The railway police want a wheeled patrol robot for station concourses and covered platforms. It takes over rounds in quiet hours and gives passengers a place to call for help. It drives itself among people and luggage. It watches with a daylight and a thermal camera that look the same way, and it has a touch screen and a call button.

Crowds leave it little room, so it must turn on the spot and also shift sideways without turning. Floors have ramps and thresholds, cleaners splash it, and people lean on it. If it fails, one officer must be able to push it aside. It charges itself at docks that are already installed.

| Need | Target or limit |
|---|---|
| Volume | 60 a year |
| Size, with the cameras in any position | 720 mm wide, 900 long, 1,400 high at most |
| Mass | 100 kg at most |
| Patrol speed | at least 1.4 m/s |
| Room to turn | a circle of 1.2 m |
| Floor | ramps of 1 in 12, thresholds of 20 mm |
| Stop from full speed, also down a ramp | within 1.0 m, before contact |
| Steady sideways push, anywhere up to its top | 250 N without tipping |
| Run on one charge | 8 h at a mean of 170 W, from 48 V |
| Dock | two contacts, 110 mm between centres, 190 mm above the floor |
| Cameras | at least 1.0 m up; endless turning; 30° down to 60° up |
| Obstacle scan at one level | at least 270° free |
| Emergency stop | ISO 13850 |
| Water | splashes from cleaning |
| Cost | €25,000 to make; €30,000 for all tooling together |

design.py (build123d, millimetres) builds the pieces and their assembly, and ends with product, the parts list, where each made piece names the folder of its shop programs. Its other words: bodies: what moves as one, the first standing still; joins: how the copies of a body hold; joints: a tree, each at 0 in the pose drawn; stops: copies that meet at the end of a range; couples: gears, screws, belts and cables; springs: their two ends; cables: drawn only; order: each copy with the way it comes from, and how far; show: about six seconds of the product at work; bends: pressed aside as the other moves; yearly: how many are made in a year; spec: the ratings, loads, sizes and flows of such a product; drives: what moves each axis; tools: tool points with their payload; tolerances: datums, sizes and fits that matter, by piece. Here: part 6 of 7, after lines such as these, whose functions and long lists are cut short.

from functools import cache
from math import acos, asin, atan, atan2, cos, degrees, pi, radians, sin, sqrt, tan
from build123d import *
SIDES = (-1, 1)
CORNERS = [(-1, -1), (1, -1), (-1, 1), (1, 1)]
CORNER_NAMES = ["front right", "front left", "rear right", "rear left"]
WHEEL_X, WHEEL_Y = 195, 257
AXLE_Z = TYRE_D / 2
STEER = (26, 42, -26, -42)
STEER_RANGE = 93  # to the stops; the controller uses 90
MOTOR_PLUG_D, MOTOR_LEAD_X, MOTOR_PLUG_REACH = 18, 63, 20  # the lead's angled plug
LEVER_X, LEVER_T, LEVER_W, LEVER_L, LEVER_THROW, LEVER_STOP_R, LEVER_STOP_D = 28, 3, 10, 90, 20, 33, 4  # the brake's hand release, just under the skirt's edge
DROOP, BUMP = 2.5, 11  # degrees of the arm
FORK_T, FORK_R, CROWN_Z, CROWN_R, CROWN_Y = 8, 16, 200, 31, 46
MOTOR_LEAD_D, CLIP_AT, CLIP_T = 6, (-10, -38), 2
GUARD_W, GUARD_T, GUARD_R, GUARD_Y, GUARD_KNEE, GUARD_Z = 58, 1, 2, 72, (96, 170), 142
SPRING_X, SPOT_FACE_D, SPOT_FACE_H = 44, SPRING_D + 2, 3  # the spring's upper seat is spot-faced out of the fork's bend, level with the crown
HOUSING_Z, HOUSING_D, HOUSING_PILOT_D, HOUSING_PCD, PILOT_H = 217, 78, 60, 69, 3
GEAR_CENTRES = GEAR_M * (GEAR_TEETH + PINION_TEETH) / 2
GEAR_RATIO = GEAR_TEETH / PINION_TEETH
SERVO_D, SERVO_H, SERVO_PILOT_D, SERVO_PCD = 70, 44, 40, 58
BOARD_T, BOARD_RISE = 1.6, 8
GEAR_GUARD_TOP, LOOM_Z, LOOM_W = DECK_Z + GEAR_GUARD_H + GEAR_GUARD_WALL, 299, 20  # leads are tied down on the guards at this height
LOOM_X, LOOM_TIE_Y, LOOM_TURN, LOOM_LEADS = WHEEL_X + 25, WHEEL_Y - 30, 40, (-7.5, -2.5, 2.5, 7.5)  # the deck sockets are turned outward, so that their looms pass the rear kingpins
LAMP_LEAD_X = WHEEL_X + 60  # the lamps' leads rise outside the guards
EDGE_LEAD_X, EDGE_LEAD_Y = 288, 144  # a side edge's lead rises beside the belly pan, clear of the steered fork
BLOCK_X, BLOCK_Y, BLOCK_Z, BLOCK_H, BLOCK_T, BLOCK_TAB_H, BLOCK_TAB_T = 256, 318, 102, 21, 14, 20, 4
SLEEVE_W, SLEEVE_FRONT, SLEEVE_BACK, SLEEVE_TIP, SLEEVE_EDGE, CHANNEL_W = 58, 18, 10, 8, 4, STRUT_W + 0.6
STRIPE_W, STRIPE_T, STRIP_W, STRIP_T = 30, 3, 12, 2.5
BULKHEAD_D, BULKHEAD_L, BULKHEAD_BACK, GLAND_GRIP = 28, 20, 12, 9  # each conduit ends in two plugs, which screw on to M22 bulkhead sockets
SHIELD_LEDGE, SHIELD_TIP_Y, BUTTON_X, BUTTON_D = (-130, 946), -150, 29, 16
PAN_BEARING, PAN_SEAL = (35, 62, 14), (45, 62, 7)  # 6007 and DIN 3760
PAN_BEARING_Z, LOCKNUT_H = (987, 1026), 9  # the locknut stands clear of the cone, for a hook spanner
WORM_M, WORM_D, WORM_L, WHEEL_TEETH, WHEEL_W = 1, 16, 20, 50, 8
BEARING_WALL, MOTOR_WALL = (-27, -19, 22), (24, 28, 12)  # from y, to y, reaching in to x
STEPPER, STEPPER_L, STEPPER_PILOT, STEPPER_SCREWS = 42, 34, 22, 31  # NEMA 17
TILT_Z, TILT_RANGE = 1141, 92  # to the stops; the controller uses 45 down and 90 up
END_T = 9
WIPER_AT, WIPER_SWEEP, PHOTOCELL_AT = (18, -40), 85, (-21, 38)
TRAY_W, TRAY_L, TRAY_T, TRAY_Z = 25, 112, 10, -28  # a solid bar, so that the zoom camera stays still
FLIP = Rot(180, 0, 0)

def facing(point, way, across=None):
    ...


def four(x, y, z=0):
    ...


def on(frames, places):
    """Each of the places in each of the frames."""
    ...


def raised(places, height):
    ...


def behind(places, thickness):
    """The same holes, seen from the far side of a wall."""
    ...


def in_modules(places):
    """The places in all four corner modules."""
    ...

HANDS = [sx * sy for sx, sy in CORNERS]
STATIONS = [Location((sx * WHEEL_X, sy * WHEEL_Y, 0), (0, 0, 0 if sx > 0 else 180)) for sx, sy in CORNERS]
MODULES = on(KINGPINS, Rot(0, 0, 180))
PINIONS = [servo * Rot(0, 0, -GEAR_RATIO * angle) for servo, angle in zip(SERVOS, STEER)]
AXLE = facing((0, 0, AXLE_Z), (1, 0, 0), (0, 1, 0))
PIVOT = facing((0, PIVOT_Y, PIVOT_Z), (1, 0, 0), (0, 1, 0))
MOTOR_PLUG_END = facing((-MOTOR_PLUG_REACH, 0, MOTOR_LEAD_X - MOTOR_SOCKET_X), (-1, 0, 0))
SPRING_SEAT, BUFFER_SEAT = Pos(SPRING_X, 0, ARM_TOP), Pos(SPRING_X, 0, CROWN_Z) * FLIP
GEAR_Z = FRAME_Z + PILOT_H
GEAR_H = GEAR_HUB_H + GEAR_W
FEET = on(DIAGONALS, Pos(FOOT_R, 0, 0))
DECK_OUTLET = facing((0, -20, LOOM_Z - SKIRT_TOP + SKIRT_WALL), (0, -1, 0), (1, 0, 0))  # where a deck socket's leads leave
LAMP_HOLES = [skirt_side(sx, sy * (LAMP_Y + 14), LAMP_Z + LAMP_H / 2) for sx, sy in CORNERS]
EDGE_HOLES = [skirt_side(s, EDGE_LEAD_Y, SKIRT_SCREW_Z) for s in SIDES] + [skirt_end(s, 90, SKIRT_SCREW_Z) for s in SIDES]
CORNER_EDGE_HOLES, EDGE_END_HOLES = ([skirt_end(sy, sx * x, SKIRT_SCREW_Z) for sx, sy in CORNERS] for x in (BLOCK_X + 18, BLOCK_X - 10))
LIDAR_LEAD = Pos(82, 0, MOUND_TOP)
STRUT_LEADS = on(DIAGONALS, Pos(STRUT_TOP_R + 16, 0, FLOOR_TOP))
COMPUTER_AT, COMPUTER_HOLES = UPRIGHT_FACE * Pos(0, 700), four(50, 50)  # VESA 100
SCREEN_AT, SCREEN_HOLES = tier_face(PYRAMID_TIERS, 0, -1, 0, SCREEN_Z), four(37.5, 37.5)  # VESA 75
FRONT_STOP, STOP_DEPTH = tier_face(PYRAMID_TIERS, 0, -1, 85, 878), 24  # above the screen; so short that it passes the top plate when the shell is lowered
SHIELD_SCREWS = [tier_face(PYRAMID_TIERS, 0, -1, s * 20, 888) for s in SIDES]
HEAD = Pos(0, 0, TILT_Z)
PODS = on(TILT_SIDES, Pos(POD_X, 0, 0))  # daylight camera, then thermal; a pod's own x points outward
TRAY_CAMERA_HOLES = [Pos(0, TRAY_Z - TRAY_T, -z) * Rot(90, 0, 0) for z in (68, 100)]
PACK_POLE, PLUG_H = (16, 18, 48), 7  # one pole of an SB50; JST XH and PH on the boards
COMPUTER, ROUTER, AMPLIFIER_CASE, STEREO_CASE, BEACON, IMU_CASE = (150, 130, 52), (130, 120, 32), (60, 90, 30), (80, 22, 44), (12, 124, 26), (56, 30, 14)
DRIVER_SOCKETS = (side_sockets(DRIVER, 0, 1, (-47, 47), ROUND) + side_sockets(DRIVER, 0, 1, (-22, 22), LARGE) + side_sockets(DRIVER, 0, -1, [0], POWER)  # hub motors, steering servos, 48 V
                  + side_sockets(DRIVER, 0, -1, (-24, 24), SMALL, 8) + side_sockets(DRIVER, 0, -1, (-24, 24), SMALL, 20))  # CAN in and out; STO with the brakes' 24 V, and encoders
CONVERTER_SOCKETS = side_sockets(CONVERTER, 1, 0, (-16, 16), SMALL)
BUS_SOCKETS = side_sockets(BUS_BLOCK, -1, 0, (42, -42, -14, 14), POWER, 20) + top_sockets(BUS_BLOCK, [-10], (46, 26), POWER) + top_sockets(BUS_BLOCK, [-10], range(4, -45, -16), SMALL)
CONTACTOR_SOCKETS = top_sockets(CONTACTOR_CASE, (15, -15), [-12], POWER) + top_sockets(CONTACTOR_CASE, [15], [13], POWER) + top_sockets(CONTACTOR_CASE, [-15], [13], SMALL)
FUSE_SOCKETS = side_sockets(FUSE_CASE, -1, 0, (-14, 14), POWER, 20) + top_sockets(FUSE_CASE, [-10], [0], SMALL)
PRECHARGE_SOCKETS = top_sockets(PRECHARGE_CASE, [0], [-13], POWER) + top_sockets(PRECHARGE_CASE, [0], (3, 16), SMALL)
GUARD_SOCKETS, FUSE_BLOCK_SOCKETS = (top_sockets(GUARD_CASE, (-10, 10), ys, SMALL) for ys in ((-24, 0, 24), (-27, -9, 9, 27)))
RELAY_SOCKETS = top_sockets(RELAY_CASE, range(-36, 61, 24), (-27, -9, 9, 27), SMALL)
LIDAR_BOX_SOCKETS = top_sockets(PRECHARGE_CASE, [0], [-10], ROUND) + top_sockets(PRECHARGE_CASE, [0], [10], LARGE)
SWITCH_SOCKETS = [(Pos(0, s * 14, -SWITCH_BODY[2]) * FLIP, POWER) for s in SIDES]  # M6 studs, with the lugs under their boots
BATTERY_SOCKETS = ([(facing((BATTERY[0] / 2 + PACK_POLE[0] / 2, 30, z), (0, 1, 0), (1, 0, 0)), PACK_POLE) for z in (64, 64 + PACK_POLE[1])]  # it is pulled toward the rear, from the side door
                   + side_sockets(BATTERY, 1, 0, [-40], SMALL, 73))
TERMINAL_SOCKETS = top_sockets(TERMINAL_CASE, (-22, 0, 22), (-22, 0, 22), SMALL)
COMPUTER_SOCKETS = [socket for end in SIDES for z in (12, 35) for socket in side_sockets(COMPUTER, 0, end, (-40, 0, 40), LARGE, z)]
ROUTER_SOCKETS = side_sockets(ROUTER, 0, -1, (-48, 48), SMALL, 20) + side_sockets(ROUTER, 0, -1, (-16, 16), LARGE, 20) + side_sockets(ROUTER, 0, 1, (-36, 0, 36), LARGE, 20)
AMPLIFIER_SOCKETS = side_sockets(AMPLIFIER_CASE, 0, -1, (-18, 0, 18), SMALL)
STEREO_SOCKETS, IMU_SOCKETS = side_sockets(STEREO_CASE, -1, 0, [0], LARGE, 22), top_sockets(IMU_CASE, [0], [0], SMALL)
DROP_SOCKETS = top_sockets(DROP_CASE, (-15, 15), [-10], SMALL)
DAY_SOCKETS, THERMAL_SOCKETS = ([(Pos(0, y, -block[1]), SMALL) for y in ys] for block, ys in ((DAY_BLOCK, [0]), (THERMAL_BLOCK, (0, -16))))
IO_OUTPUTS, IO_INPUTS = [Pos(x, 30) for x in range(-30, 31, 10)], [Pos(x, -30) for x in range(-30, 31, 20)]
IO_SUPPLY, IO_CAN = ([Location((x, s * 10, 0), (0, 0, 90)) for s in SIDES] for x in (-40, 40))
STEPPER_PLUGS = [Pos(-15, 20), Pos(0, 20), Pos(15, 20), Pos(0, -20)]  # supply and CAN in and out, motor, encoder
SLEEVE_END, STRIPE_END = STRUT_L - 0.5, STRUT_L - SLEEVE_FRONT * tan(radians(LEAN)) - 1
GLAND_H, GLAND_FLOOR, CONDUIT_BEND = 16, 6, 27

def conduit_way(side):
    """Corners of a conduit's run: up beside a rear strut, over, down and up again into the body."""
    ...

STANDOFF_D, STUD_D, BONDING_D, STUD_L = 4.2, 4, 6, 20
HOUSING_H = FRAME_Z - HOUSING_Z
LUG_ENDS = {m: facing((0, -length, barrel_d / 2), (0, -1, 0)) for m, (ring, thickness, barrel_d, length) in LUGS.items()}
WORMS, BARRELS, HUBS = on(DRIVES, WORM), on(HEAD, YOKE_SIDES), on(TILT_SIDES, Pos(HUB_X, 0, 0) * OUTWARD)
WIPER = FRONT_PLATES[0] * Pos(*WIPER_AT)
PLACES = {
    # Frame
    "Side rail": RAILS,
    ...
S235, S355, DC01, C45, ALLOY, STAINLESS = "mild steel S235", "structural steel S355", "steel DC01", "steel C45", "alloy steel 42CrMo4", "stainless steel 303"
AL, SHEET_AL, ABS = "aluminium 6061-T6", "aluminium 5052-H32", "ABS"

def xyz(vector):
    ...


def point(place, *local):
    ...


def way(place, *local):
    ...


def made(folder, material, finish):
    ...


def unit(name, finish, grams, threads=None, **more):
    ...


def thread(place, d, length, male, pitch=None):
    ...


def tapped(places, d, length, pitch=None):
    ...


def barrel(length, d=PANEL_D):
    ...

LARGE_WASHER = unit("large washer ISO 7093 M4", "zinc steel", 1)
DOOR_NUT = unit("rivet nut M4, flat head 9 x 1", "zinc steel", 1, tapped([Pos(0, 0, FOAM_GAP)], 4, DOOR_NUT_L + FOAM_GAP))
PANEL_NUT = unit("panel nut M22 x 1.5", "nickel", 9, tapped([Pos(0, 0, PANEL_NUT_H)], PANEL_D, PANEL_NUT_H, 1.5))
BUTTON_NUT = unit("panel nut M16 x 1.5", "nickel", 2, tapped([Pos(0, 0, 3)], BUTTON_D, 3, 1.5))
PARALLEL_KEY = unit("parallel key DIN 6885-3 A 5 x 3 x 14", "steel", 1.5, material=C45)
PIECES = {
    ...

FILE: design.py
    "Router": unit("5G and Wi-Fi router with Ethernet switch and passive PoE fused at 1.5 A a port, 12 V 8 W", "grey paint", 420, tapped(on(COMPUTER_HOLES, FLIP), 4, 9)),
    "Computer screw": {"bought": "ISO7380 M4x8"},
    "Upright standoff": {"bought": "STANDOFF M3x10"},
    "Stepper board": made("stepper_board", "FR4", "green plastic"),
    "Body board screw": {"bought": "ISO7380 M3x6"},
    "Rim": made("rim", ABS, "white plastic"),
    "Visor": made("visor", "acrylic", "#101018 translucent plastic"),
    "Waist": made("waist", ABS, "white plastic"),
    "Pyramid": made("pyramid", ABS, "white plastic"),
    "Screen gasket": made("screen_gasket", "rubber EPDM", "black rubber"),
    "Screen": unit("touch monitor 9.5 inch, USB-C 5 V 8 W, VESA 75", "black plastic", 720, tapped(on(SCREEN_HOLES, FLIP), 4, 9)),
    "Screen glass": unit("touch monitor 9.5 inch, USB-C 5 V 8 W, VESA 75", "#2f6cf0 plastic", 100),
    "Screen washer": LARGE_WASHER,
    "Screen screw": {"bought": "ISO7380 M4x12"},
    "Round camera": unit("wide-angle camera M22, USB 5 V", "black plastic", 25, barrel(18)),
    "Pyramid fitting nut": PANEL_NUT,
    "Door rivet nut": DOOR_NUT,
    "Door gasket": made("door_gasket", "foam", "black foam"),
    "Door": made("door", SHEET_AL, "white paint"),
    "Door screw": {"bought": "ISO7380 M4x10", "finish": "stainless steel"},
    "Stop button": unit("latching emergency stop button, two channels, short body", "red plastic", 55, barrel(STOP_DEPTH)),
    "Stop button nut": PANEL_NUT,
    "Reset button": unit("push button 16 mm, lit blue", "#3060ff plastic", 12, barrel(22, BUTTON_D)),
    "Reset button nut": BUTTON_NUT,
    "Brow": made("brow", ABS, "white plastic"),
    "Antenna": unit("self-adhesive antenna, 5G and Wi-Fi", "black plastic", 6),
    "Shield": made("shield", "PA12", "#1c8fe0 paint"),
    "Alarm button": unit("push button 16 mm, lit red", "#ff3050 plastic", 12, barrel(22, BUTTON_D)),
    "Call button": unit("push button 16 mm, stainless", "stainless steel", 16, barrel(22, BUTTON_D)),
    "Button nut": BUTTON_NUT,
    "Shield screw": {"bought": "TAPPING 2.9x9.5"},
    "Red band lens": made("band_lens", "PETG", "#8c1018 translucent plastic"),
    "Blue band lens": made("right_band_lens", "PETG", "#101848 translucent plastic"),
    "Band washer": LARGE_WASHER,
    "Band screw": {"bought": "ISO7380 M4x12"},
    "Beacon": unit("LED flash module 12 V 6 W, self-adhesive", "white plastic", 45),
    "Top cap": made("top_cap", ABS, "#1c8fe0 plastic"),
    "Flange gasket": made("flange_gasket", "foam", "white foam"),
    "Microphone array": unit("four-microphone array, USB 5 V, self-adhesive", "black plastic", 9),
    "Head flange": made("head_flange", AL, "white paint"),
    "Mesh pin": {"bought": "ISO2338 4x10"},
    "Head washer": {"bought": "ISO7089 M6", "finish": "stainless steel"},
    "Head bolt": {"bought": "ISO4762 M6x20", "finish": "stainless steel"},
    "Pan cone": made("pan_cone", AL, "white paint"),
    "Cone boss": made("cone_boss", "PA12", "white paint"),
    "Cone screw": {"bought": "ISO10642 M5x16"},
    "Pan bearing inner ring": unit("deep groove ball bearing 6007-2RS C3, 35 x 62 x 14", "steel", 46, material="bearing steel 100Cr6"),
    "Pan bearing outer ring": unit("deep groove ball bearing 6007-2RS C3, 35 x 62 x 14", "steel", 108, material="bearing steel 100Cr6"),
    "Pan spacer": made("pan_spacer", AL, "aluminium"),
    "Pan seal": unit("rotary shaft seal 45 x 62 x 7", "black rubber", 14, material="rubber NBR"),
    "Pan shaft": made("pan_shaft", AL, "white paint"),
    "Pan key": PARALLEL_KEY,
    "Pan locknut": unit("self-locking shaft nut KM7, M35 x 1.5", "steel", 70, tapped([Pos(0, 0, LOCKNUT_H)], PAN_BEARING[0], LOCKNUT_H, 1.5)),
    "Neck screw": {"bought": "ISO4762 M5x20"},
    "Slip ring plate": made("slip_ring_plate", AL, "aluminium"),
    "Slip ring stator": unit("capsule slip ring 22 mm, 18 ways 2 A, with two Ethernet channels", "black plastic", 30),
    "Slip ring rotor": unit("capsule slip ring 22 mm, 18 ways 2 A, with two Ethernet channels", "black plastic", 10),
    "Slip ring screw": {"bought": "ISO7380 M3x6"},
    "Pan drive screw": {"bought": "ISO4762 M4x55"},
    "Worm bracket": made("worm_bracket", AL, "aluminium"),
    "Worm": made("worm", C45, "blackened steel"),
    "Worm bearing inner ring": {"bought": "BEARING 625"},
    "Worm bearing outer ring": {"bought": "BEARING 625"},
    "Worm clip": {"bought": "DIN6799 4"},
    "Worm set screw": {"bought": "ISO4026 M3x4"},
    "Stepper": unit("stepper motor NEMA 17, 42 x 34, 24 V 1 A, 0.28 N m", "black paint", 170, tapped(on(four(STEPPER_SCREWS / 2, STEPPER_SCREWS / 2), FLIP), 3, 5.5)),
    "Stepper rotor": unit("stepper motor NEMA 17, 42 x 34, 24 V 1 A, 0.28 N m", "steel", 55),
    "Stepper screw": {"bought": "ISO4762 M3x8"},
    "Worm wheel": made("worm_wheel", "phosphor bronze", "bronze"),
    "Wheel hub": made("wheel_hub", C45, "blackened steel"),
    "Wheel set screw": {"bought": "ISO4026 M4x6"},
    "Clutch ring": unit("tolerance ring 28 x 30 x 7, slips at 6 N m", "steel", 2, material="stainless spring steel 301"),
    "Wheel circlip": unit("circlip DIN 471 28 x 1.5", "blackened steel", 3, material="spring steel", flexible=True),
    "Bearing retainer": made("bearing_retainer", S235, "zinc steel"),
    "Retainer screw": {"bought": "ISO4762 M3x12"},
    "Encoder ring": unit("magnetic code ring 30 x 44 x 4", "dark grey plastic", 14),
    "Encoder reader": unit("absolute magnetic read head 3.3 V, 17 bit", "black plastic", 4),
    "Reader screw": {"bought": "ISO4762 M2.5x12"},
    "Yoke": made("yoke", AL, "white paint"),
    "Mesh shim": made("mesh_shim", "stainless steel 304", "stainless steel"),
    "Tilt drive screw": {"bought": "ISO4762 M4x14"},
    "Tilt shaft": made("tilt_shaft", STAINLESS, "stainless steel"),
    "Tilt key": PARALLEL_KEY,
    "Shaft grommet": unit("grommet 9 x 7", "black rubber", 1, material="rubber EPDM"),
    "Tilt circlip": unit("circlip DIN 471 20 x 1.2", "blackened steel", 1, material="spring steel", flexible=True),
    "Barrel": made("barrel", AL, "white paint"),
    "Tilt bearing inner ring": {"bought": "BEARING 6004"},
    "Tilt bearing outer ring": {"bought": "BEARING 6004"},
    "Tilt seal": unit("rotary shaft seal 25 x 35 x 7", "black rubber", 6, material="rubber NBR"),
    "Barrel screw": {"bought": "ISO4762 M4x20"},
    "Head cover": made("head_cover", "PA12", "white paint"),
    "Head cover screw": {"bought": "ISO4762 M3x10", "finish": "stainless steel"},
    "Head gasket": made("head_gasket", "foam", "white foam"),
    "Tilt board screw": {"bought": "TAPPING 2.9x9.5"},
    "Tilt hub": made("tilt_hub", AL, "aluminium"),
    "Tilt stop pin": {"bought": "ISO2338 5x16"},
    "Hub set screw": {"bought": "ISO4026 M4x20"},
    "Camera housing": made("pod", "aluminium 6063-T6", "white paint"),
    "Hub screw": {"bought": "ISO10642 M3x10"},
    "Housing gasket": made("pod_gasket", "rubber EPDM", "black rubber"),
    "Day plate": made("day_plate", AL, "white paint"),
    "Thermal plate": made("thermal_plate", AL, "white paint"),
    "Rear plate": made("rear_plate", AL, "white paint"),
    "End plate screw": {"bought": "ISO4762 M4x16", "finish": "blackened steel"},
    "Day window": unit("coated glass window 57 x 3", "#26282c glass", 19, material="glass"),
    "Thermal window": unit("germanium window 52 x 3", "#3a2c14 glass", 34, material="glass"),
    "Photocell": unit("daylight sensor 5 mm", "black plastic", 1),
    "Camera tray": made("camera_tray", AL, "aluminium"),
    "Tray screw": {"bought": "ISO4762 M4x16", "finish": "blackened steel"},
    "Day camera": unit("network zoom camera block 30x, 12 V 5 W", "black paint", 290, tapped(raised(TRAY_CAMERA_HOLES, -TRAY_T), 3, 6)),
    "Thermal camera": unit("network thermal camera core 640 x 512, 12 V 3 W", "black paint", 210, tapped(raised(TRAY_CAMERA_HOLES, -TRAY_T), 3, 6)),
    "Camera screw": {"bought": "ISO7380 M3x14"},
    "Wiper motor": unit("wiper servo gear motor 24 V 1 W, 0.15 N m, CAN", "steel", 28, [thread(Pos(0, 0, END_T), 10, END_T, True)]),
    "Wiper shaft": unit("wiper servo gear motor 24 V 1 W, 0.15 N m, CAN", "steel", 3),
    "Wiper arm": unit("leaf-sprung wiper arm 1 N with pivoted 54 mm blade", "grey paint", 5),
    "Wiper carrier": unit("leaf-sprung wiper arm 1 N with pivoted 54 mm blade", "grey paint", 3),
    "Wiper blade": unit("leaf-sprung wiper arm 1 N with pivoted 54 mm blade", "black rubber", 1, material="rubber EPDM"),
    "Hood": made("hood", SHEET_AL, "white paint"),
    "Hood screw": {"bought": "ISO7380 M3x6", "finish": "stainless steel"},
}


def every(*pieces, part=0, of=1):
    """The names of all copies of these pieces, or of one equal share of each."""
    return [f"{piece}-{k + 1}" for piece in pieces for count in [len(PLACES[piece]) // of] for k in range(part * count, (part + 1) * count)]


def joined(piece, others, how):
    """Joins the copies of a piece, in equal shares, to the copies of another piece or to a list of copies."""
    mine, others = every(piece), every(others) if isinstance(others, str) else others
    return [[name, others[k * len(others) // len(mine)], how] for k, name in enumerate(mine)]


def put(piece, local=(0, 0, 1), travel=40, part=0, of=1, together=(), group=None):
    """Steps that bring in a piece's copies, each along a way in its own frame; together: the other parts of its unit."""
    steps = {}
    for name in every(piece, part=part, of=of):
        number = int(name.rpartition("-")[2])
        direction = way(PLACES[piece][number - 1], *Vector(local).normalized())
        step = steps.setdefault(number if together else tuple(direction), {"put": [], "from": direction, "travel": travel})
        step["put"] += [f"@{group}"] if group else [name] + [f"{other}-{number}" for other in together]
    return list(steps.values())


def aside(name, piece, steps, local=(0, 0, 1), travel=60, part=0, of=1, together=()):
    """A group that is built aside on one piece, and then brought in along a way in that piece's frame."""
    first = {"put": every(piece, *together, part=part, of=of)}
    return [{"group": name, "steps": [first, *(step for some in steps for step in some)]}, *put(piece, local, travel, part, of, group=name)]


def bearing_in(name, local, **share):
    return put(f"{name} outer ring", local, together=[f"{name} inner ring"], **share)


def handed(piece, k):
    """The name of a corner's fork or swing arm."""
    return piece if HANDS[k] > 0 else f"Mirrored {piece.lower()}"


FORKS, ARMS = ([f"{handed(piece, k)}-{k // 2 + 1}" for k in range(4)] for piece in ("Fork", "Swing arm"))
BELOW, ALONG_X, AGAINST_X, ALONG_Y, AGAINST_Y = (0, 0, -1), (1, 0, 0), (-1, 0, 0), (0, 1, 0), (0, -1, 0)

# What moves as one
BODIES = {"frame": []}
for k, corner in enumerate(CORNER_NAMES):
    BODIES[f"{corner} fork"] = [FORKS[k]] + every("Kingpin", "Kingpin screw", "Kingpin bearing inner ring", "Kingpin spacer", "Steering gear", "Steering stop pin", "Cable bush", "Gear screw", "Gear dowel",
                                                  "Pivot pin", "Pivot nut", "Friction spring", "Droop pin", "Bump pin", "Bump stop", "Spring", "Mudguard", "Mudguard screw", "Lead clip", "Lead clip screw", part=k, of=4)
    BODIES[f"{corner} pinion"] = every("Steering servo shaft", "Steering pinion", "Pinion set screw", part=k, of=4)
    BODIES[f"{corner} arm"] = [ARMS[k]] + every("Arm bush", "Spring seat", "Hub motor stator", "Hub motor screw", "Motor plug", part=k, of=4)
    BODIES[f"{corner} lever"] = every("Release lever", part=k, of=4)
    BODIES[f"{corner} wheel"] = every("Hub motor rotor", "Tyre", part=k, of=4)
WORM_PARTS = ("Worm", "Worm bearing inner ring", "Worm clip", "Worm set screw", "Stepper rotor")
WHEEL_PARTS = ("Worm wheel", "Wheel hub", "Clutch ring", "Wheel circlip", "Wheel set screw", "Encoder ring")
BODIES["pan worm"], BODIES["tilt worm"] = (every(*WORM_PARTS, part=k, of=2) for k in range(2))
BODIES["head"] = (every("Pan shaft", "Pan key", "Pan locknut", "Pan bearing inner ring", "Pan spacer", "Neck screw", "Slip ring rotor", "Yoke", "Mesh shim", "Tilt drive screw", "Barrel",
                        "Tilt bearing outer ring", "Tilt seal", "Barrel screw", "Head cover", "Head gasket", "Head cover screw", "Tilt board screw") + every(*WHEEL_PARTS, part=0, of=2)
                  + every("Worm bracket", "Worm bearing outer ring", "Bearing retainer", "Retainer screw", "Stepper", "Stepper screw", "Encoder reader", "Reader screw", "Stepper board", part=1, of=2))
BODIES["cameras"] = every("Tilt shaft", "Tilt key", "Shaft grommet", "Tilt circlip", "Tilt bearing inner ring", "Tilt hub", "Tilt stop pin", "Hub set screw", "Camera housing", "Hub screw", "Housing gasket", "Day plate", "Thermal plate", "Rear plate", "End plate screw",
                          "Day window", "Thermal window", "Photocell", "Camera tray", "Tray screw", "Day camera", "Thermal camera", "Camera screw", "Wiper motor", "Hood", "Hood screw") + every(*WHEEL_PARTS, part=1, of=2)
BODIES["wiper"] = every("Wiper shaft", "Wiper arm", "Wiper carrier", "Wiper blade")

JOINS = [
    # the frame is MIG welded in a jig
    *([tube, rail, "weld"] for tube in every("Cross tube") for rail in every("Side rail")),
    *joined("Hanger", every("Side rail") * 2, "weld"), *joined("Hanger", "Sill", "weld"),
    *([f"Axle plate-{k}", other, "weld"] for k in (1, 2) for other in (f"Cross tube-{k}", f"Cross tube-{k + 2}", *every("Side rail"))),
    *joined("Strut post", "Axle plate", "weld"), *joined("Corner stay", every("Side rail") * 2, "weld"),
    *joined("Rail rivet nut", "Side rail", "crimp"), *joined("Sill rivet nut", "Sill", "crimp"), *joined("Skirt rivet nut", "Skirt", "crimp"), *joined("Door rivet nut", "Pyramid", "crimp"),
    *joined("Side door rivet nut", "Skirt", "crimp"),
    *(join for piece, other in [
        ("Kingpin bearing outer ring", "Steering housing"), ("Gear dowel", "Kingpin"), ("Arm bush", ARMS), ("Droop pin", FORKS), ("Bump pin", FORKS),
        ("Steering stop pin", "Steering gear"), ("Cable bush", "Steering gear"), ("Lead bush", "Body floor"), ("Lidar grommet", "Deck cover"), ("Shaft grommet", "Tilt shaft"),
        ("Tyre", "Hub motor rotor"),  # the motor's maker also bonds it to the rim
        ("Belly clinch nut", "Belly pan"), ("Skirt insert", "Skirt"), ("Deck standoff", "Deck plate"), ("Bonding stud", "Deck plate"), ("Charge stud", "Charge plate"),
        ("Upright clinch nut", "Upright"), ("Brace clinch nut", "Upright"), ("Upright standoff", "Upright"),
        # the conduits' corrugations click into their glands
        ("Data conduit", ["Deck gland-2"]), ("Data conduit", ["Floor gland-2"]), ("Power conduit", ["Deck gland-1"]), ("Power conduit", ["Floor gland-1"]),
        ("Pan bearing outer ring", "Pan cone"), ("Pan seal", "Pan cone"), ("Worm bearing inner ring", "Worm"), ("Worm bearing outer ring", "Worm bracket"),
        # a slip clutch: the ring's waves carry the motor's 4 N m, and give way before a hand on the head can strip the teeth
        ("Clutch ring", "Wheel hub"), ("Clutch ring", "Worm wheel"),
        ("Tilt bearing inner ring", "Tilt shaft"), ("Tilt bearing outer ring", "Barrel"), ("Tilt seal", "Barrel"), ("Tilt stop pin", "Tilt hub"), ("Mesh pin", "Head flange"), ("Wiper arm", "Wiper shaft"),
    ] for join in joined(piece, other, "press")),
    *(join for piece, other in [
        ("Blue lamp strip", "Skirt"), ("Red lamp strip", "Skirt"), ("Blue lamp lens", "Skirt"), ("Red lamp lens", "Skirt"), ("Side safety edge", "Skirt"), ("End safety edge", "Skirt"), ("Cover seal", "Skirt"),
        ("Cover spacer", "Skirt"), ("Battery pad", "Battery strap"), ("Cap magnet", "Foot cap"), ("Door gasket", "Pyramid"), ("Side door gasket", "Skirt"),
        ("Corner safety edge", "Corner block"), ("Right corner safety edge", "Right corner block"), ("Battery slide", "Belly pan"),
        ("Strut light strip", "Strut sleeve"), ("Strut diffuser", "Strut sleeve"), ("Visor", "Rim"), ("Brow", "Pyramid"), ("Antenna", "Pyramid"), ("Beacon", ["Blue band lens-1", "Red band lens-1"]),
        ("Microphone array", "Top cap"), ("Encoder ring", "Wheel hub"), ("Cone boss", "Pan cone"), ("Conduit tie", ["Strut-4"]), ("Right conduit tie", ["Strut-3"]),
        ("Lead tie", "Gear guard"), ("Loom tie", ["Gear guard-3", "Gear guard-4"]),
        # with methacrylate, all round, into one tight shell that lifts off whole
        ("Waist", "Rim"), ("Pyramid", "Waist"),
        # with silicone, which seals and can be cut
        ("Slip ring rotor", "Pan shaft"), ("Day window", "Day plate"), ("Thermal window", "Thermal plate"), ("Photocell", "Thermal plate"),
        ("Red band lens", "Pyramid"), ("Blue band lens", "Pyramid"), ("Shield", "Pyramid"),
    ] for join in joined(piece, other, "glue")),
    *joined("Cap magnet", "Foot bolt", "magnet"), *joined("Wheel circlip", "Wheel hub", "snap"), *joined("Tilt circlip", "Tilt shaft", "snap"),
]
# The circuit boards are varnished against damp
# Screws that join metal without a locking nut take thread locker
# Both worms with their wheels, and the steering gears with their pinions, are greased with synthetic gear grease, NLGI 2, before their covers go on
# A bead of clear silicone closes the seams of the light band, and those of the shield's top and sides
# The barrels, tilt hubs and neck are bedded in sealant with their screws, and so are the wiper motor and the screws of the camera trays


def hinge(name, on_body, moves, place, local=(0, 0, 1), **more):
    return {"name": name, "type": "hinge", "on": on_body, "moves": moves, "at": point(place, 0, 0, 0), "axis": way(place, *local), **more}


JOINTS, COUPLES, MOTORS, STOPS, SPRINGS = [], [], [], [], []
BENDS = [list(pair) for pair in zip(every("Bump stop"), every("Spring seat"))] + [["Wiper blade-1", "Day window-1"]]
for k, (corner, module, angle) in enumerate(zip(CORNER_NAMES, MODULES, STEER), 1):
    fork, arm = f"{corner} fork", f"{corner} arm"
    JOINTS += [hinge(f"{corner} steer", "frame", fork, module * Pos(0, 0, HOUSING_Z + HOUSING_H / 2), range=[-STEER_RANGE - angle, STEER_RANGE - angle]),
               hinge(f"{corner} pinion", "frame", f"{corner} pinion", PINIONS[k - 1]),
               hinge(f"{corner} swing", fork, arm, in_modules(raised(PIVOT, SPRING_X))[k - 1], (0, 0, -HANDS[k - 1]), range=[-DROOP, BUMP]),
               hinge(f"{corner} wheel", arm, f"{corner} wheel", module * AXLE, (0, 0, -CORNERS[k - 1][0])),
               hinge(f"{corner} release", arm, f"{corner} lever", module * AXLE * Pos(0, 0, LEVER_X), range=[0, LEVER_THROW], holds_by=[f"Release lever-{k}", f"Hub motor stator-{k}"])]
    COUPLES.append({"follows": f"{corner} pinion", "drive": f"{corner} steer", "ratio": -GEAR_RATIO, "between": [f"Steering pinion-{k}", f"Steering gear-{k}"]})
    MOTORS += [{"joint": f"{corner} steer", "by": [f"Steering servo-{k}", f"Steering servo shaft-{k}"], "rated": 8, "peak": 19, "speed": 180},
               {"joint": f"{corner} wheel", "by": [f"Hub motor stator-{k}", f"Hub motor rotor-{k}"], "rated": 6, "peak": 18, "speed": 1050, "brake": True}]
    STOPS += [{"joint": f"{corner} swing", "at": -DROOP, "between": [ARMS[k - 1], f"Droop pin-{k}"]}, {"joint": f"{corner} swing", "at": BUMP, "between": [ARMS[k - 1], f"Bump pin-{k}"]}]
    STOPS += [{"joint": f"{corner} steer", "at": s * STEER_RANGE - angle, "between": [f"Steering stop pin-{k}", screw]} for s, screw in zip(SIDES, every("Steering stop screw", part=k - 1, of=4))]
    SPRINGS.append({"copy": f"Spring-{k}", "from": [arm, point(module * SPRING_SEAT, 0, 0, 0)], "to": [fork, point(module * BUFFER_SEAT, 0, 0, 0)]})

JOINTS += [hinge("pan", "frame", "head", Pos(0, 0, PAN_BEARING_Z[1])), hinge("pan worm", "frame", "pan worm", WORMS[0]),
           hinge("tilt", "head", "cameras", HEAD, AGAINST_X, range=[-TILT_RANGE, TILT_RANGE]), hinge("tilt worm", "head", "tilt worm", WORMS[1]),
           hinge("wipe", "cameras", "wiper", WIPER, range=[0, WIPER_SWEEP])]
STOPS += [{"joint": "tilt", "at": s * TILT_RANGE, "between": ["Tilt stop pin-1", "Barrel-1"]} for s in SIDES]
for k, (axis, speed) in enumerate((("pan", 60), ("tilt", 40)), 1):  # the worms lock themselves
    COUPLES.append({"follows": f"{axis} worm", "drive": axis, "ratio": WHEEL_TEETH, "between": [f"Worm-{k}", f"Worm wheel-{k}"]})
    MOTORS.append({"joint": axis, "by": [f"Stepper-{k}", f"Stepper rotor-{k}"], "rated": 2.5, "peak": 4, "speed": speed})
MOTORS.append({"joint": "wipe", "by": ["Wiper motor-1", "Wiper shaft-1"], "rated": 0.15, "peak": 0.3, "speed": 120})


def corner_steps(k):
    one, hand, corner = dict(part=k, of=4), dict(part=k // 2, of=2), CORNER_NAMES[k]
    housing = aside(f"{corner} housing", "Steering housing", [bearing_in("Kingpin bearing", BELOW, part=2 * k, of=8), put("Kingpin spacer", **one),
                                                              bearing_in("Kingpin bearing", (0, 0, 1), part=2 * k + 1, of=8)], **one)
    arm = aside(f"{corner} swing arm", handed("Swing arm", k), [put("Arm bush", **one), put("Spring seat", **one)], BELOW, 90, **hand)
    pivot = aside(f"{corner} pivot", "Pivot pin", [put("Friction spring", BELOW, 60, **one)], BELOW, 70, **one)
    motor = aside(f"{corner} hub motor", "Hub motor rotor", [put("Tyre", BELOW, 70, **one)], BELOW, 120, together=["Hub motor stator", "Release lever"], **one)
    module = aside(f"{corner} module", handed("Fork", k), [
        put("Kingpin", **one), put("Kingpin screw", **one), put("Gear dowel", **one), put("Mudguard", BELOW, 120, **one), put("Mudguard screw", **one), put("Lead clip", **one), put("Lead clip screw", **one),
        housing, put("Bump stop", **one), put("Spring", BELOW, 80, **one), arm, pivot, put("Pivot nut", **one), put("Droop pin", BELOW, **one), put("Bump pin", BELOW, **one),
        motor, put("Hub motor screw", **one), put("Motor plug", **one)], BELOW, 200, **hand)
    gear = aside(f"{corner} gear", "Steering gear", [put("Steering stop pin", BELOW, **one)], travel=40, **one)
    guard = aside(f"{corner} guard", "Gear guard", [put("Guard grommet", **one), put("Lead tie", **one)], **one)
    return [*put("Steering servo", BELOW, 170, together=["Steering servo shaft"], **one), *put("Servo screw", **one), *module, *put("Housing screw", **one), *put("Steering stop screw", **one),
            *gear, *put("Gear screw", **one), *put("Cable bush", **one), *put("Steering pinion", **one), *put("Pinion set screw", travel=12, **one),
            *guard, *put("Guard washer", **one), *put("Guard screw", **one)]


def strut_steps(k):
    one = dict(part=k, of=4)
    strut = aside(f"{CORNER_NAMES[k]} strut", "Strut foot", [put("Strut", **one), put("Foot screw", travel=80, **one), put("Strut sleeve", ALONG_X, **one), put("Sleeve screw", **one),
                                                            put("Strut light strip", ALONG_X, **one), put("Strut diffuser", ALONG_X, **one)], travel=200, **one)
    cap = aside(f"{CORNER_NAMES[k]} cap", "Foot cap", [put("Cap magnet", BELOW, **one)], **one)[0]
    return [*put("Foot spacer", **one), *strut, *put("Foot bolt", travel=60, **one), cap, {"put": [f"@{cap['group']}"], "path": [[0, 0, 12], way(FEET[k], 60, 0, 0)]}]


def conduit_steps(k):
    """A conduit is made up on the bench with its cable and both plugs."""
    name, one = ("Power conduit", "Data conduit")[k], dict(part=k, of=2)
    return aside(name.lower(), name, [put("Deck gland", BELOW, **one), put("Floor gland", BELOW, **one)], travel=120)


def upright_steps(k):
    one, board = dict(part=k, of=2), put("Stepper board", part=0, of=2) if k else put("IO board", part=1, of=2)
    return aside(f"{('right', 'left')[k]} upright", "Upright", [put("Upright clinch nut", **one), put("Brace clinch nut", **one), put("Upright standoff", BELOW, **one), board, put("Body board screw", **one)], BELOW, **one)


def worm_drive_steps(k, local, travel):
    one, axis = dict(part=k, of=2), ("pan", "tilt")[k]
    worm = aside(f"{axis} worm with bearing", "Worm", [bearing_in("Worm bearing", BELOW, **one), put("Worm clip", AGAINST_X, 15, **one)], travel=70, **one)
    return aside(f"{axis} drive", "Worm bracket", [worm, put("Bearing retainer", AGAINST_X, **one), put("Retainer screw", **one), put("Stepper", together=["Stepper rotor"], **one),
                                                   put("Stepper screw", travel=10, **one), put("Worm set screw", **one), put("Encoder reader", AGAINST_X, **one), put("Reader screw", **one)], local, travel, **one)


def worm_wheel_steps(k):
    one = dict(part=k, of=2)
    return aside(f"{('pan', 'tilt')[k]} wheel", "Wheel hub", [put("Encoder ring", **one), *(put(name, BELOW, **one) for name in ("Clutch ring", "Worm wheel", "Wheel circlip"))], **one)


def pod_steps(k):
    one, kind = dict(part=k, of=2), ("Day", "Thermal")[k]
    barrel_group = aside(f"{kind} barrel", "Barrel", [bearing_in("Tilt bearing", BELOW, **one), put("Tilt seal", **one)], **one)
    hub = aside(f"{kind} hub", "Tilt hub", [put("Tilt stop pin", **one)], **one)[0]
    housing = aside(f"{kind} housing", "Camera housing", [[hub, {"put": [f"@{kind} hub"], "path": [way(PODS[k], 36, 0, 0), [0, 140, 0]]}], put("Hub screw", **one)], ALONG_X, **one)
    rear = aside(f"{kind} camera unit", "Camera tray", [put(f"{kind} camera", ALONG_Y), put("Camera screw", **one), put("Rear plate", **one), put("Tray screw", **one)], travel=180, **one)
    fittings = put("Wiper motor", BELOW, together=["Wiper shaft"]) if kind == "Day" else put("Photocell", BELOW)
    front = aside(f"{kind} front", f"{kind} plate", [put(f"{kind} window"), fittings])
    return [*barrel_group, *put("Barrel screw", **one), *put("Tilt key", travel=60, part=2 * k, of=3), *housing, *put("Hub set screw", travel=90, **one),
            *put("Housing gasket", part=k + 2, of=4), *rear, *put("End plate screw", part=k + 2, of=4), *put("Housing gasket", part=k, of=4), *front, *put("End plate screw", part=k, of=4),
            *put("Hood", (1, 0, 1), **one), *put("Hood screw", **one)]


HEAD_STEPS = [
    put("Mesh shim", ALONG_Y, 90), worm_drive_steps(1, ALONG_Y, 120), put("Tilt drive screw"), [worm_wheel_steps(1)[0], {"put": ["@tilt wheel"], "path": [[0, 0, 12], [0, -110, 0]]}],
    aside("keyed tilt shaft", "Tilt shaft", [put("Tilt key", part=1, of=3)], ALONG_X, 200), put("Wheel set screw", travel=60, part=1, of=2), put("Shaft grommet"), put("Tilt circlip", travel=60),
    pod_steps(0), put("Wiper arm", together=["Wiper carrier", "Wiper blade"]), pod_steps(1), put("Pan shaft", BELOW), put("Neck screw"),
    aside("pan cone", "Pan cone", [bearing_in("Pan bearing", BELOW, part=0, of=2), put("Pan spacer", travel=60), bearing_in("Pan bearing", (0, 0, 1), part=1, of=2), put("Pan seal")], BELOW, 130),
    put("Pan locknut", BELOW, 80), aside("head flange", "Head flange", [put("Mesh pin")], BELOW, 70), put("Cone screw"), put("Cone boss", ALONG_Y),
    put("Pan key"), worm_wheel_steps(0), put("Wheel set screw", part=0, of=2), worm_drive_steps(0, ALONG_X, 90),
    aside("slip ring", "Slip ring plate", [put("Slip ring stator", together=["Slip ring rotor"]), put("Slip ring screw")]), put("Pan drive screw", travel=70),
    put("Head gasket"), put("Head cover", AGAINST_Y, 60, part=0, of=2), aside("front head cover", "Head cover", [put("Stepper board", part=1, of=2), put("Tilt board screw")], AGAINST_Y, part=1, of=2), put("Head cover screw"),
]

ORDER = [
    {"put": every("Side rail")}, *put("Cross tube"), *put("Hanger", ALONG_Y, 250), *put("Sill", BELOW), *put("Axle plate"), *put("Strut post"), *put("Corner stay", (1, 1, 0)), *put("Rail rivet nut"), *put("Sill rivet nut"),
    *(step for k in range(4) for step in corner_steps(k)), *put("Loom tie"),
    *aside("belly", "Belly pan", [put("Belly clinch nut", travel=15), put("Battery slide"), put("Battery chock", part=0, of=2), put("Chock screw", part=0, of=2)], BELOW, 140), *put("Belly screw"),
    *(step for k in range(2) for step in aside(f"strap {k + 1}", "Battery strap", [put("Battery pad", part=k, of=2)], travel=170, part=k, of=2)), *put("Strap screw"),
    *aside("deck", "Deck plate", [
        put("Deck standoff", BELOW), put("Bonding stud", BELOW), *(put(name) for name in ("Bonding lug", "Bonding nut", "Grommet", "Deck clip", "Deck clip screw", "Fuse block", "Lidar box")),
        *(put(name) for name in ("Wheel driver", "Converter 24 V", "Converter 12 V", "Bus bar", "Contactor", "Precharge relay", "Fuse holder", "Charge guard", "Safety relay", "Unit screw", "Lidar post")),
        put("Lidar post screw", part=0, of=2), put("IO board", part=0, of=2), put("Deck board screw")], travel=80), *put("Deck screw"),
    *aside("skirt", "Skirt", [put("Deck socket", BELOW), put("Main switch", BELOW, 20),
                              *(put(name) for name in ("Switch handle", "Switch screw", "Skirt rivet nut", "Side door rivet nut", "Skirt insert", "Charge socket", "Skirt fitting nut")),
                              *(aside(f"charge contact {k + 1}", "Charge plate", [put("Charge stud", BELOW, part=k, of=2)], part=k, of=2) for k in range(2)),
                              *(put(name) for name in ("Charge plate washer", "Charge plate nut", "Charge lug", "Lug nut")),
                              put("Blue lamp strip", (1, 1, 0)), put("Blue lamp lens", (1, 1, 0)), put("Red lamp strip", (-1, 1, 0)), put("Red lamp lens", (-1, 1, 0)),
                              put("Corner block", (1, 1, 0)), put("Right corner block", (-1, 1, 0)), put("Corner block screw", part=1, of=2), put("Corner block washer", travel=10),
                              put("Corner block nut", travel=10, part=1, of=2)], travel=320),
    *put("Skirt screw"), *put("Corner block screw", part=0, of=2), *put("Corner block nut", travel=10, part=0, of=2),
    *put("Side safety edge", ALONG_X), *put("End safety edge", ALONG_Y), *put("Corner safety edge", (1, 1, 0)), *put("Right corner safety edge", (-1, 1, 0)),
    *put("Cover seal", travel=100), *put("Cover spacer"), *put("Deck cover", travel=100), *put("Cover screw"), *put("Lidar grommet"), *put("Lidar gasket"),
    *aside("lidar", "Lidar", [put("Lidar plate", BELOW), put("Lidar screw")], together=["Lidar window", "Lidar plug"]), *put("Lidar post screw", part=1, of=2),
    *conduit_steps(0), *conduit_steps(1), *(step for k in range(4) for step in strut_steps(k)),
    {"put": every("Conduit tie", "Right conduit tie"), "in_place": "tied"},
    *aside("body frame", "Body floor", [
        put("Floor socket", BELOW), *(put(name) for name in ("Lead bush", "Air sensor", "Floor fitting nut", "Loudspeaker", "Fan")), put("Grille", BELOW),
        *(put(name) for name in ("Grille screw", "Depth camera", "Amplifier", "Terminal block", "IMU", "Drop sensor", "Floor unit screw")),
        aside("cage", "Top plate", [upright_steps(0), upright_steps(1), put("Head pillar"), put("Pillar screw"), put("Brace"), put("Brace screw")], travel=100),
        put("Upright screw"), put("Computer", ALONG_X, 260), put("Router", AGAINST_X, 260), put("Computer screw")]), *put("Strut screw"),
    *aside("shell", "Rim", [
        put("Visor"), put("Waist"), put("Rim post", BELOW, 110), put("Waist washer"), put("Waist screw"),
        aside("pyramid", "Pyramid", [put("Screen gasket"), put("Screen", together=["Screen glass"]), put("Stop button", part=1, of=2),
                                     *(put(name) for name in ("Screen washer", "Screen screw", "Round camera", "Pyramid fitting nut", "Door rivet nut", "Brow", "Antenna")),
                                     aside("shield", "Shield", [put("Alarm button"), put("Call button"), put("Button nut", travel=21)], way(SHIELD_SCREWS[0], 0, 0, 1)), put("Shield screw")])], travel=450),
    *put("Rim post screw"),
    *put("Red band lens", ALONG_X, 140), *put("Blue band lens", AGAINST_X, 140), *put("Band washer", travel=80), *put("Band screw", travel=80), *put("Beacon", travel=80),
    *aside("top cap", "Top cap", [put("Microphone array", travel=12)]), *put("Flange gasket"),
    *aside("head", "Yoke", HEAD_STEPS, travel=110), *put("Head washer"), *put("Head bolt"),
    *put("Door gasket"), *aside("door", "Door", [put("Stop button", part=0, of=2), *(put(name) for name in ("Stop button nut", "Reset button", "Reset button nut"))]), *put("Door screw"),
    *put("Battery", ALONG_X, 520), {"put": ["Battery chock-2"], "path": [[0, 0, 3], [140, 0, 0]]}, *put("Chock screw", travel=12, part=1, of=2),
    *put("Side door gasket"), *put("Side door"), *put("Side door screw"),
]


# ---- Cables

def at_back(depth, spots=((0, 0),)):
    return [Pos(x, y, -depth) * FLIP for x, y in spots]


# Where the leads end on each piece
PLUGS = {
    **{piece: [place * Pos(0, 0, kind[-1]) for place, kind in sockets] for piece, sockets in {
        "Battery": BATTERY_SOCKETS, "Fuse holder": FUSE_SOCKETS, "Charge guard": GUARD_SOCKETS, "Contactor": CONTACTOR_SOCKETS, "Precharge relay": PRECHARGE_SOCKETS, "Bus bar": BUS_SOCKETS,
        "Wheel driver": DRIVER_SOCKETS, "Safety relay": RELAY_SOCKETS, "Drop sensor": DROP_SOCKETS, "IMU": IMU_SOCKETS, "Main switch": SWITCH_SOCKETS, "Fuse block": FUSE_BLOCK_SOCKETS,
        "Converter 24 V": CONVERTER_SOCKETS, "Converter 12 V": CONVERTER_SOCKETS, "Terminal block": TERMINAL_SOCKETS, "Computer": COMPUTER_SOCKETS, "Router": ROUTER_SOCKETS,
        "Amplifier": AMPLIFIER_SOCKETS, "Depth camera": STEREO_SOCKETS, "Day camera": DAY_SOCKETS, "Thermal camera": THERMAL_SOCKETS, "Lidar box": LIDAR_BOX_SOCKETS}.items()},
    "IO board": raised(IO_OUTPUTS + IO_INPUTS + IO_SUPPLY + IO_CAN, BOARD_T + PLUG_H), "Stepper board": raised(STEPPER_PLUGS, BOARD_T + PLUG_H),
    "Charge socket": at_back(24), "Charge lug": [LUG_ENDS[STUD_D]], "Bonding lug": [LUG_ENDS[BONDING_D]],
    "Deck socket": on(DECK_OUTLET, [Pos(x, 0) for x in LOOM_LEADS]), "Floor socket": at_back(BULKHEAD_BACK, [(5 * sx, 5 * sy) for sx, sy in CORNERS]),
    "Stop button": at_back(STOP_DEPTH, [(0, 5), (0, -5), (-5, 0)]), "Reset button": at_back(22), "Air sensor": at_back(26), "Round camera": at_back(18), "Alarm button": at_back(22), "Call button": at_back(22), "Screen": at_back(0),
    "Motor plug": [MOTOR_PLUG_END], "Steering servo": [facing((-SERVO_D / 2 - 9, 0, -30), AGAINST_X)], "Stepper": [facing((STEPPER / 2 + 5, 0, STEPPER_L - 14), ALONG_X)],
    "Encoder reader": [facing((BEARING_WALL[2] - 4, BEARING_WALL[1] - 11, 13.5), AGAINST_Y)], "Wiper motor": at_back(38), "Photocell": at_back(4), "Lidar plug": at_back(-3, [(LIDAR_LEAD.position.X, 0)]),
    "Slip ring stator": [Pos(x, y, 34) for x, y in ((-5, 0), (5, 0), (0, -5))], "Slip ring rotor": at_back(15, [(2, 0), (-2, 2), (-2, -2)]),
    "Loudspeaker": [facing((0, -31, 40), AGAINST_Y)], "Fan": [facing((0, 30, 10), ALONG_Y)], "Antenna": [Pos(0, 0, 2)], "Microphone array": [Pos(0, 0, 4)],
    "Beacon": [facing((s * BEACON[0] / 2, -30, 8), (s, 0, 0)) for s in SIDES], "Strut light strip": [Pos(SLEEVE_FRONT - STRIPE_T - STRIP_T / 2, 0, STRIPE_END - 14)],
}
LAMP_LEADS, EDGE_LEADS, EDGE_END_LEADS = (on(holes, FLIP) for holes in (LAMP_HOLES, EDGE_HOLES, EDGE_END_HOLES))
CORNER_LEADS = behind(CORNER_EDGE_HOLES, -BLOCK_TAB_T)
RED, BLACK, GREY, BLUE, YELLOW = "red rubber", "black rubber", "grey rubber", "blue rubber", "yellow rubber"
CABLE_BEND = 3.6  # radius, in diameters


def plug(piece, copy=1, number=0):
    return PLACES[piece][copy - 1] * PLUGS[piece][number]


def in_conduit(side):
    """The corners of the cores in a conduit, from its plug on the deck to its plug under the body."""
    return [(*corner, CONDUIT_BEND) for corner in conduit_way(side)]


def through_kingpin(k):
    """A hub motor's cable: from its plug on the axle, in a loop past the spring, through the clip under the fork's crown, up the steering axis and to its tie on the gear guard."""
    at, clip = lambda *local: in_modules(Pos(*local))[k].position, CROWN_Z - GUARD_T - MOTOR_LEAD_D / 2 - 1
    return [f"{CORNER_NAMES[k]} arm", plug("Motor plug", k + 1), at(MOTOR_LEAD_X, -50, AXLE_Z), f"{CORNER_NAMES[k]} fork", at(52, -67, 193), at(0, -66, clip), at(0, 2.5, clip),
            "frame", *on(STATIONS[k], [Pos(0, 0, GEAR_Z + GEAR_H), Pos(0, 0, LOOM_Z + 13), Pos(20 - GEAR_CENTRES, 0, LOOM_Z)])]


def to_deck_socket(copy, number, y):
    """A lead that joins a loom at y: through the tie on the gear guard, and round the kingpin to its socket."""
    x, end = SIDES[copy - 1] * LOOM_X + LOOM_LEADS[number], plug("Deck socket", copy, number)
    return [(x, y, LOOM_Z), end * Pos(0, 0, abs(x - end.position.X) / sin(radians(LOOM_TURN))), end]


def from_strut(k):
    """From a strut's light strip through its bush in the body's floor."""
    return [plug("Strut light strip", k + 1), *(STRUT_LEADS[k] * Pos(0, 0, z) for z in (-3.5, 2))]


def through_neck(side, y):
    """From the slip ring up the pan shaft, and through a hole in the yoke's floor."""
    return [(side * 2, y, 1063), (side * 31, y, 1063), (side * 31, y, 1080)]


def through_tilt_shaft(side, up, out=0):
    """A slack turn round the tilt shaft, then along its bore into a camera housing; up and out lay two cables side by side."""
    at = lambda x, y, z: (side * x, y, TILT_Z + z)
    return [at(31 - out, 30 + out, -30), at(33 - out, 30 + out, 32 + out), "cameras", at(37, -32 - out, 32 + out), at(37, -32 - out, up), at(37, 0, up), at(101, 0, up)]


def cable(d, finish, *run):
    """A cable through corners, which are rounded to its bend radius or to their fourth number. A name says which body carries what follows."""
    body, corners = "frame", []
    for item in run:
        if isinstance(item, str):
            body = item
        else:
            x, y, z, *radius = item.position if isinstance(item, Location) else item
            corners.append((body, Vector(x, y, z), radius[0] if radius else CABLE_BEND * d))
    ways = [(b[1] - a[1]).normalized() for a, b in zip(corners, corners[1:])]
    points = [(*corners[0][:2], ways[0])]
    for (body, corner, radius), before, after in zip(corners[1:], ways, ways[1:]):
        half = radians(before.get_angle(after)) / 2
        if half > 0.05:
            reach, middle = radius * tan(half), corner + (after - before).normalized() * radius * (1 / cos(half) - 1)
            points += [(body, corner - before * reach, before), (body, middle, (before + after).normalized()), (body, corner + after * reach, after)]
        else:
            points.append((body, corner, (before + after).normalized()))
    points.append((*corners[-1][:2], ways[-1]))
    spaced = [point for point, following in zip(points, points[1:]) if point is points[0] or (following[1] - point[1]).length > 1]
    return {"d": d, "finish": finish, "through": [[body, xyz(at), xyz(heading)] for body, at, heading in spaced + points[-1:]]}


CABLES = [
    # 48 V: battery, fuse, main switch, contactors, bus bar
    cable(6, RED, plug("Battery", 1, 1), (198, 141, 213), (198, 141, 262), (198, 141, 316), (154, 105, 328), (154, 105, 280), plug("Fuse holder", 1, 1)),
    cable(6, BLACK, plug("Battery"), (198, 104, 195), (192, 152, 195), (192, 152, 262), (192, 152, 332), (192, -76, 332), (148, -76, 332), (148, -76, 280), plug("Bus bar", 1, 1)),
    cable(6, RED, plug("Fuse holder"), (152, 77, 280), (152, 172, 300), plug("Main switch", 1, 1)),
    cable(6, RED, plug("Main switch"), (205, 172, 274), (160, 162, 264), (97, 162, 264), (97, 56, 343), (97, 27, 343), plug("Contactor", 1, 1)),
    cable(6, RED, plug("Contactor"), (127, 27, 353), (127, -59, 353), plug("Contactor", 2)),
    cable(6, RED, plug("Contactor", 2, 1), (97, -59, 350), (144, -59, 350), (144, -48, 280), plug("Bus bar", 1, 2)),  # the drives' plus
    cable(6, RED, plug("Contactor", 1, 2), (127, 52, 344), (213, 12, 341), plug("Bus bar", 1, 4)),  # the converters' plus, ahead of the contacts
    cable(6, RED, plug("Contactor", 2, 2), (127, -34, 350), (137, -10, 350), (137, 118, 350), plug("Precharge relay")),  # from between the contactors
    cable(3, RED, plug("Precharge relay", 1, 1), (121, 118, 315), (213, -30, 315), plug("Bus bar", 1, 6)),  # fused at both ends
    cable(6, YELLOW, plug("Bus bar", 1, 5), (213, -8, 339), (146, 42, 339), (146, 42, 264), plug("Bonding lug")),  # the frame's one bond to minus
    # drives
    cable(8, BLACK, plug("Bus bar", 1, 3), (0, -20, 275), plug("Wheel driver", 1, 4)),
    cable(8, BLACK, plug("Bus bar"), (0, 8, 275), plug("Wheel driver", 2, 4)),
    *(cable(6, BLACK, *through_kingpin(k), (sx * 47, sy * WHEEL_Y, LOOM_Z), (sx * 47, sy * 200, 275), plug("Wheel driver", 1 + (sy > 0), int(sx == sy))) for k, (sx, sy) in enumerate(CORNERS)),
    *(cable(5, BLACK, plug("Wheel driver", 1 + (sy > 0), 2 + (sx == sy)), (sx * 22, sy * WHEEL_Y, 275), (sx * 22, sy * WHEEL_Y, 226), plug("Steering servo", k)) for k, (sx, sy) in enumerate(CORNERS, 1)),
    # charging
    cable(4, RED, plug("Charge guard", 1, 1), (-93, 86, 308), (-93, 91, 324), (216, 91, 324), plug("Fuse holder", 1, 2)),
    cable(4, BLACK, plug("Charge guard"), (-113, 86, 328), (188, 86, 328), (188, -33, 328), (213, -46, 312), plug("Bus bar", 1, 7)),
    cable(5, BLACK, plug("Charge socket"), (-60, 348, 287), (-113, 348, 315), (-113, 134, 315), plug("Charge guard", 1, 4)),
    cable(3, RED, plug("Charge lug"), (-27, 381, 315), (-93, 381, 315), (-93, 134, 315), plug("Charge guard", 1, 5)),
    cable(3, BLACK, plug("Charge lug", 2), (27, 381, 315), (-93, 110, 315), plug("Charge guard", 1, 3)),
    # 24 V and 12 V
    cable(5, BLACK, plug("Bus bar", 1, 9), (213, -78, 338), (-125, -78, 338), (-125, -126, 275), plug("Converter 24 V")),
    cable(5, BLACK, plug("Bus bar", 1, 8), (213, -62, 326), (79, 60, 326), (79, 60, 289), (-127, 60, 289), (-127, 94, 275), plug("Converter 12 V")),
    cable(5, BLACK, plug("Converter 24 V", 1, 1), (-129, -94, 275), (-113, -94, 321), (-113, -137, 321), plug("Fuse block")),
    cable(5, BLACK, plug("Converter 12 V", 1, 1), (-127, 126, 275), (-127, -8, 314), (-93, -83, 314), plug("Fuse block", 1, 7)),
    cable(5, BLACK, plug("Fuse block", 1, 2), (-113, -119, 317), (-200, -8, 317), *to_deck_socket(1, 0, 39)),  # the body's 24 V
    cable(5, BLACK, plug("Fuse block", 1, 5), (-93, -101, 320), (-149, 32, 320), *to_deck_socket(1, 3, 50)),  # the body's 12 V
    cable(3, BLACK, plug("Fuse block", 1, 4), (-113, -101, 302), (-113, -86, 311), (-158, -27, 311), plug("Safety relay", 1, 2)),  # 24 V for the brakes
    cable(3, BLACK, plug("Fuse block", 1, 6), (-113, -83, 312), (-134, -27, 312), plug("Safety relay", 1, 3)),  # 24 V for the steppers
    cable(3, BLACK, plug("Fuse block", 1, 3), (-93, -119, 326), (-110, -27, 326), plug("Safety relay", 1, 4)),  # 12 V
    cable(3, BLACK, plug("Fuse block", 1, 1), (-93, -137, 312), (-57, -136, 296), (94, -136, 296), plug("IO board", 1, 11)),
    cable(3, BLACK, plug("Safety relay", 1, 16), (-182, 27, 324), *to_deck_socket(1, 1, 76)),  # switched 24 V
    *(cable(7, BLACK, *in_conduit(side)) for side in SIDES),
    cable(5, BLACK, plug("Floor socket", 1, 2), (-57, 153, 606), (-133, 142, 606), plug("Terminal block", 1, 8)),
    cable(5, BLACK, plug("Floor socket"), (-57, 163, 608), (-155, 142, 608), plug("Terminal block", 1, 7)),
    cable(3, BLACK, plug("Floor socket", 1, 1), (-47, 163, 604), (-63, 166, 604), (-177, 142, 604), plug("Terminal block", 1, 6)),
    # stop circuit
    cable(3, YELLOW, plug("Safety relay", 1, 17), (-158, 27, 314), (-66, 94, 299), *to_deck_socket(2, 0, 213)),
    cable(3, YELLOW, plug("Floor socket", 2, 2), (47, 153, 590), (0, 120, 590), (0, 120, 690), (0, 70, 700), (0, 70, 752), plug("Stop button")),  # with slack for the door
    cable(2, YELLOW, plug("Reset button"), (0, 161, 728), (0, 136, 770), plug("Stop button", 1, 1)),
    cable(3, YELLOW, plug("Stop button", 1, 2), (5, 139, 777), (112, 120, 820), (112, -102, 836), (85, -102, 858), plug("Stop button", 2, 1)),  # to the front button, in series
    cable(4, YELLOW, plug("Safety relay", 1, 9), (-110, -9, 319), (24, -44, 280), plug("Wheel driver", 1, 7)),  # STO, and the brakes' 24 V
    cable(4, YELLOW, plug("Safety relay", 1, 14), (-110, 9, 322), (-24, 38, 280), plug("Wheel driver", 2, 7)),
    cable(4, YELLOW, plug("Safety relay", 1, 8), (-134, -9, 312), (-134, -34, 332), (-24, -34, 280), plug("Wheel driver", 1, 8)),  # wheel encoders and release levers
    cable(4, YELLOW, plug("Safety relay", 1, 13), (-134, 9, 317), (24, 9, 317), (24, 9, 280), plug("Wheel driver", 2, 8)),
    cable(3, YELLOW, plug("Safety relay", 1, 12), (-158, 9, 331), (-158, 52, 331), (97, 52, 331), plug("Contactor", 1, 3)),  # coil and mirror contact
    cable(3, YELLOW, plug("Safety relay", 1, 7), (-158, -9, 332), (97, -9, 332), (97, -34, 332), plug("Contactor", 2, 3)),
    cable(3, YELLOW, plug("Safety relay", 1, 11), (-182, 9, 315), (108, 118, 315), plug("Precharge relay", 1, 2)),
    cable(3, YELLOW, plug("Safety relay", 1, 15), (-206, 27, 311), (-113, 110, 311), plug("Charge guard", 1, 2)),  # charger present
    cable(3, YELLOW, EDGE_LEADS[0], (-EDGE_LEAD_X, EDGE_LEAD_Y, 114), (-EDGE_LEAD_X, EDGE_LEAD_Y, 332), (-206, -9, 332), plug("Safety relay", 1, 5)),
    cable(3, YELLOW, EDGE_LEADS[1], (EDGE_LEAD_X, EDGE_LEAD_Y, 114), (EDGE_LEAD_X, EDGE_LEAD_Y, 242), (EDGE_LEAD_X, 123, 319), (EDGE_LEAD_X, -9, 337), (-182, -9, 337), plug("Safety relay", 1, 6)),
    cable(3, YELLOW, EDGE_LEADS[2], (90, -378, 114), (90, -378, 314), (90, -289, 314), (-182, -27, 314), plug("Safety relay", 1, 1)),
    cable(3, YELLOW, EDGE_LEADS[3], (90, 378, 114), (90, 378, 311), (-206, 46, 311), (-206, 9, 311), plug("Safety relay", 1, 10)),
    *(cable(2, YELLOW, corner, corner * Pos(0, 0, 16), end * Pos(0, 0, 12), end) for corner, end in zip(CORNER_LEADS, EDGE_END_LEADS)),
    cable(3, YELLOW, plug("Safety relay", 1, 18), (-134, 27, 316), (-120, 63, 299), *to_deck_socket(2, 1, 211)),
    cable(3, YELLOW, plug("Floor socket", 2, 1), (57, 163, 603), (160, 125, 603), plug("Drop sensor", 4)),  # the drop sensors, one after the other
    cable(3, YELLOW, plug("Drop sensor", 4, 1), (160, 95, 612), (160, -218, 612), (95, -218, 612), plug("Drop sensor", 1)),
    cable(3, YELLOW, plug("Drop sensor", 1, 1), (65, -218, 608), (-160, -218, 608), (-160, -125, 608), plug("Drop sensor", 2)),
    cable(3, YELLOW, plug("Drop sensor", 2, 1), (-160, -95, 612), (-160, 218, 612), (-95, 218, 612), plug("Drop sensor", 3)),
    # lidar, and the chassis's CAN bus and lamps
    cable(5, BLUE, plug("Lidar plug"), (82, 0, 327), (-70, -10, 327), plug("Lidar box")),
    cable(5, BLUE, plug("Lidar box", 1, 1), (-70, 10, 327), (-70, 70, 299), *to_deck_socket(2, 3, 205)),
    cable(5, BLUE, plug("Floor socket", 2), (47, 163, 585), (-66, 36, 585), plug("Router", 1, 4)),
    cable(3, GREY, plug("Safety relay", 1, 19), (-110, 27, 317), (-110, 62, 299), *to_deck_socket(2, 2, 209)),
    cable(3, GREY, plug("Floor socket", 2, 3), (57, 153, 578), (74, 40, 578), plug("Computer", 1, 8)),
    cable(3, GREY, plug("Safety relay"), (-206, -27, 329), (-110, -27, 329), (-24, -27, 268), plug("Wheel driver", 2, 5)),
    cable(3, GREY, plug("Wheel driver", 2, 6), plug("Wheel driver", 1, 5)),
    cable(3, GREY, plug("Wheel driver", 1, 6), (-24, -44, 268), (21, -44, 294), (174, -136, 294), plug("IO board", 1, 13)),
    cable(3, GREY, plug("Battery", 1, 2), (216, -40, 204), (216, 142, 204), (186, 142, 204), (186, 142, 291), (186, -95, 291), (174, -116, 291), plug("IO board", 1, 14)),  # the BMS ends the bus
    cable(3, BLACK, LAMP_LEADS[0], (-LAMP_LEAD_X, -287, 269), (-LAMP_LEAD_X, -287, 295), (-31, -96, 295), (104, -96, 295), plug("IO board")),
    cable(3, BLACK, LAMP_LEADS[1], (LAMP_LEAD_X, -287, 269), (LAMP_LEAD_X, -287, 295), (164, -96, 295), plug("IO board", 1, 6)),
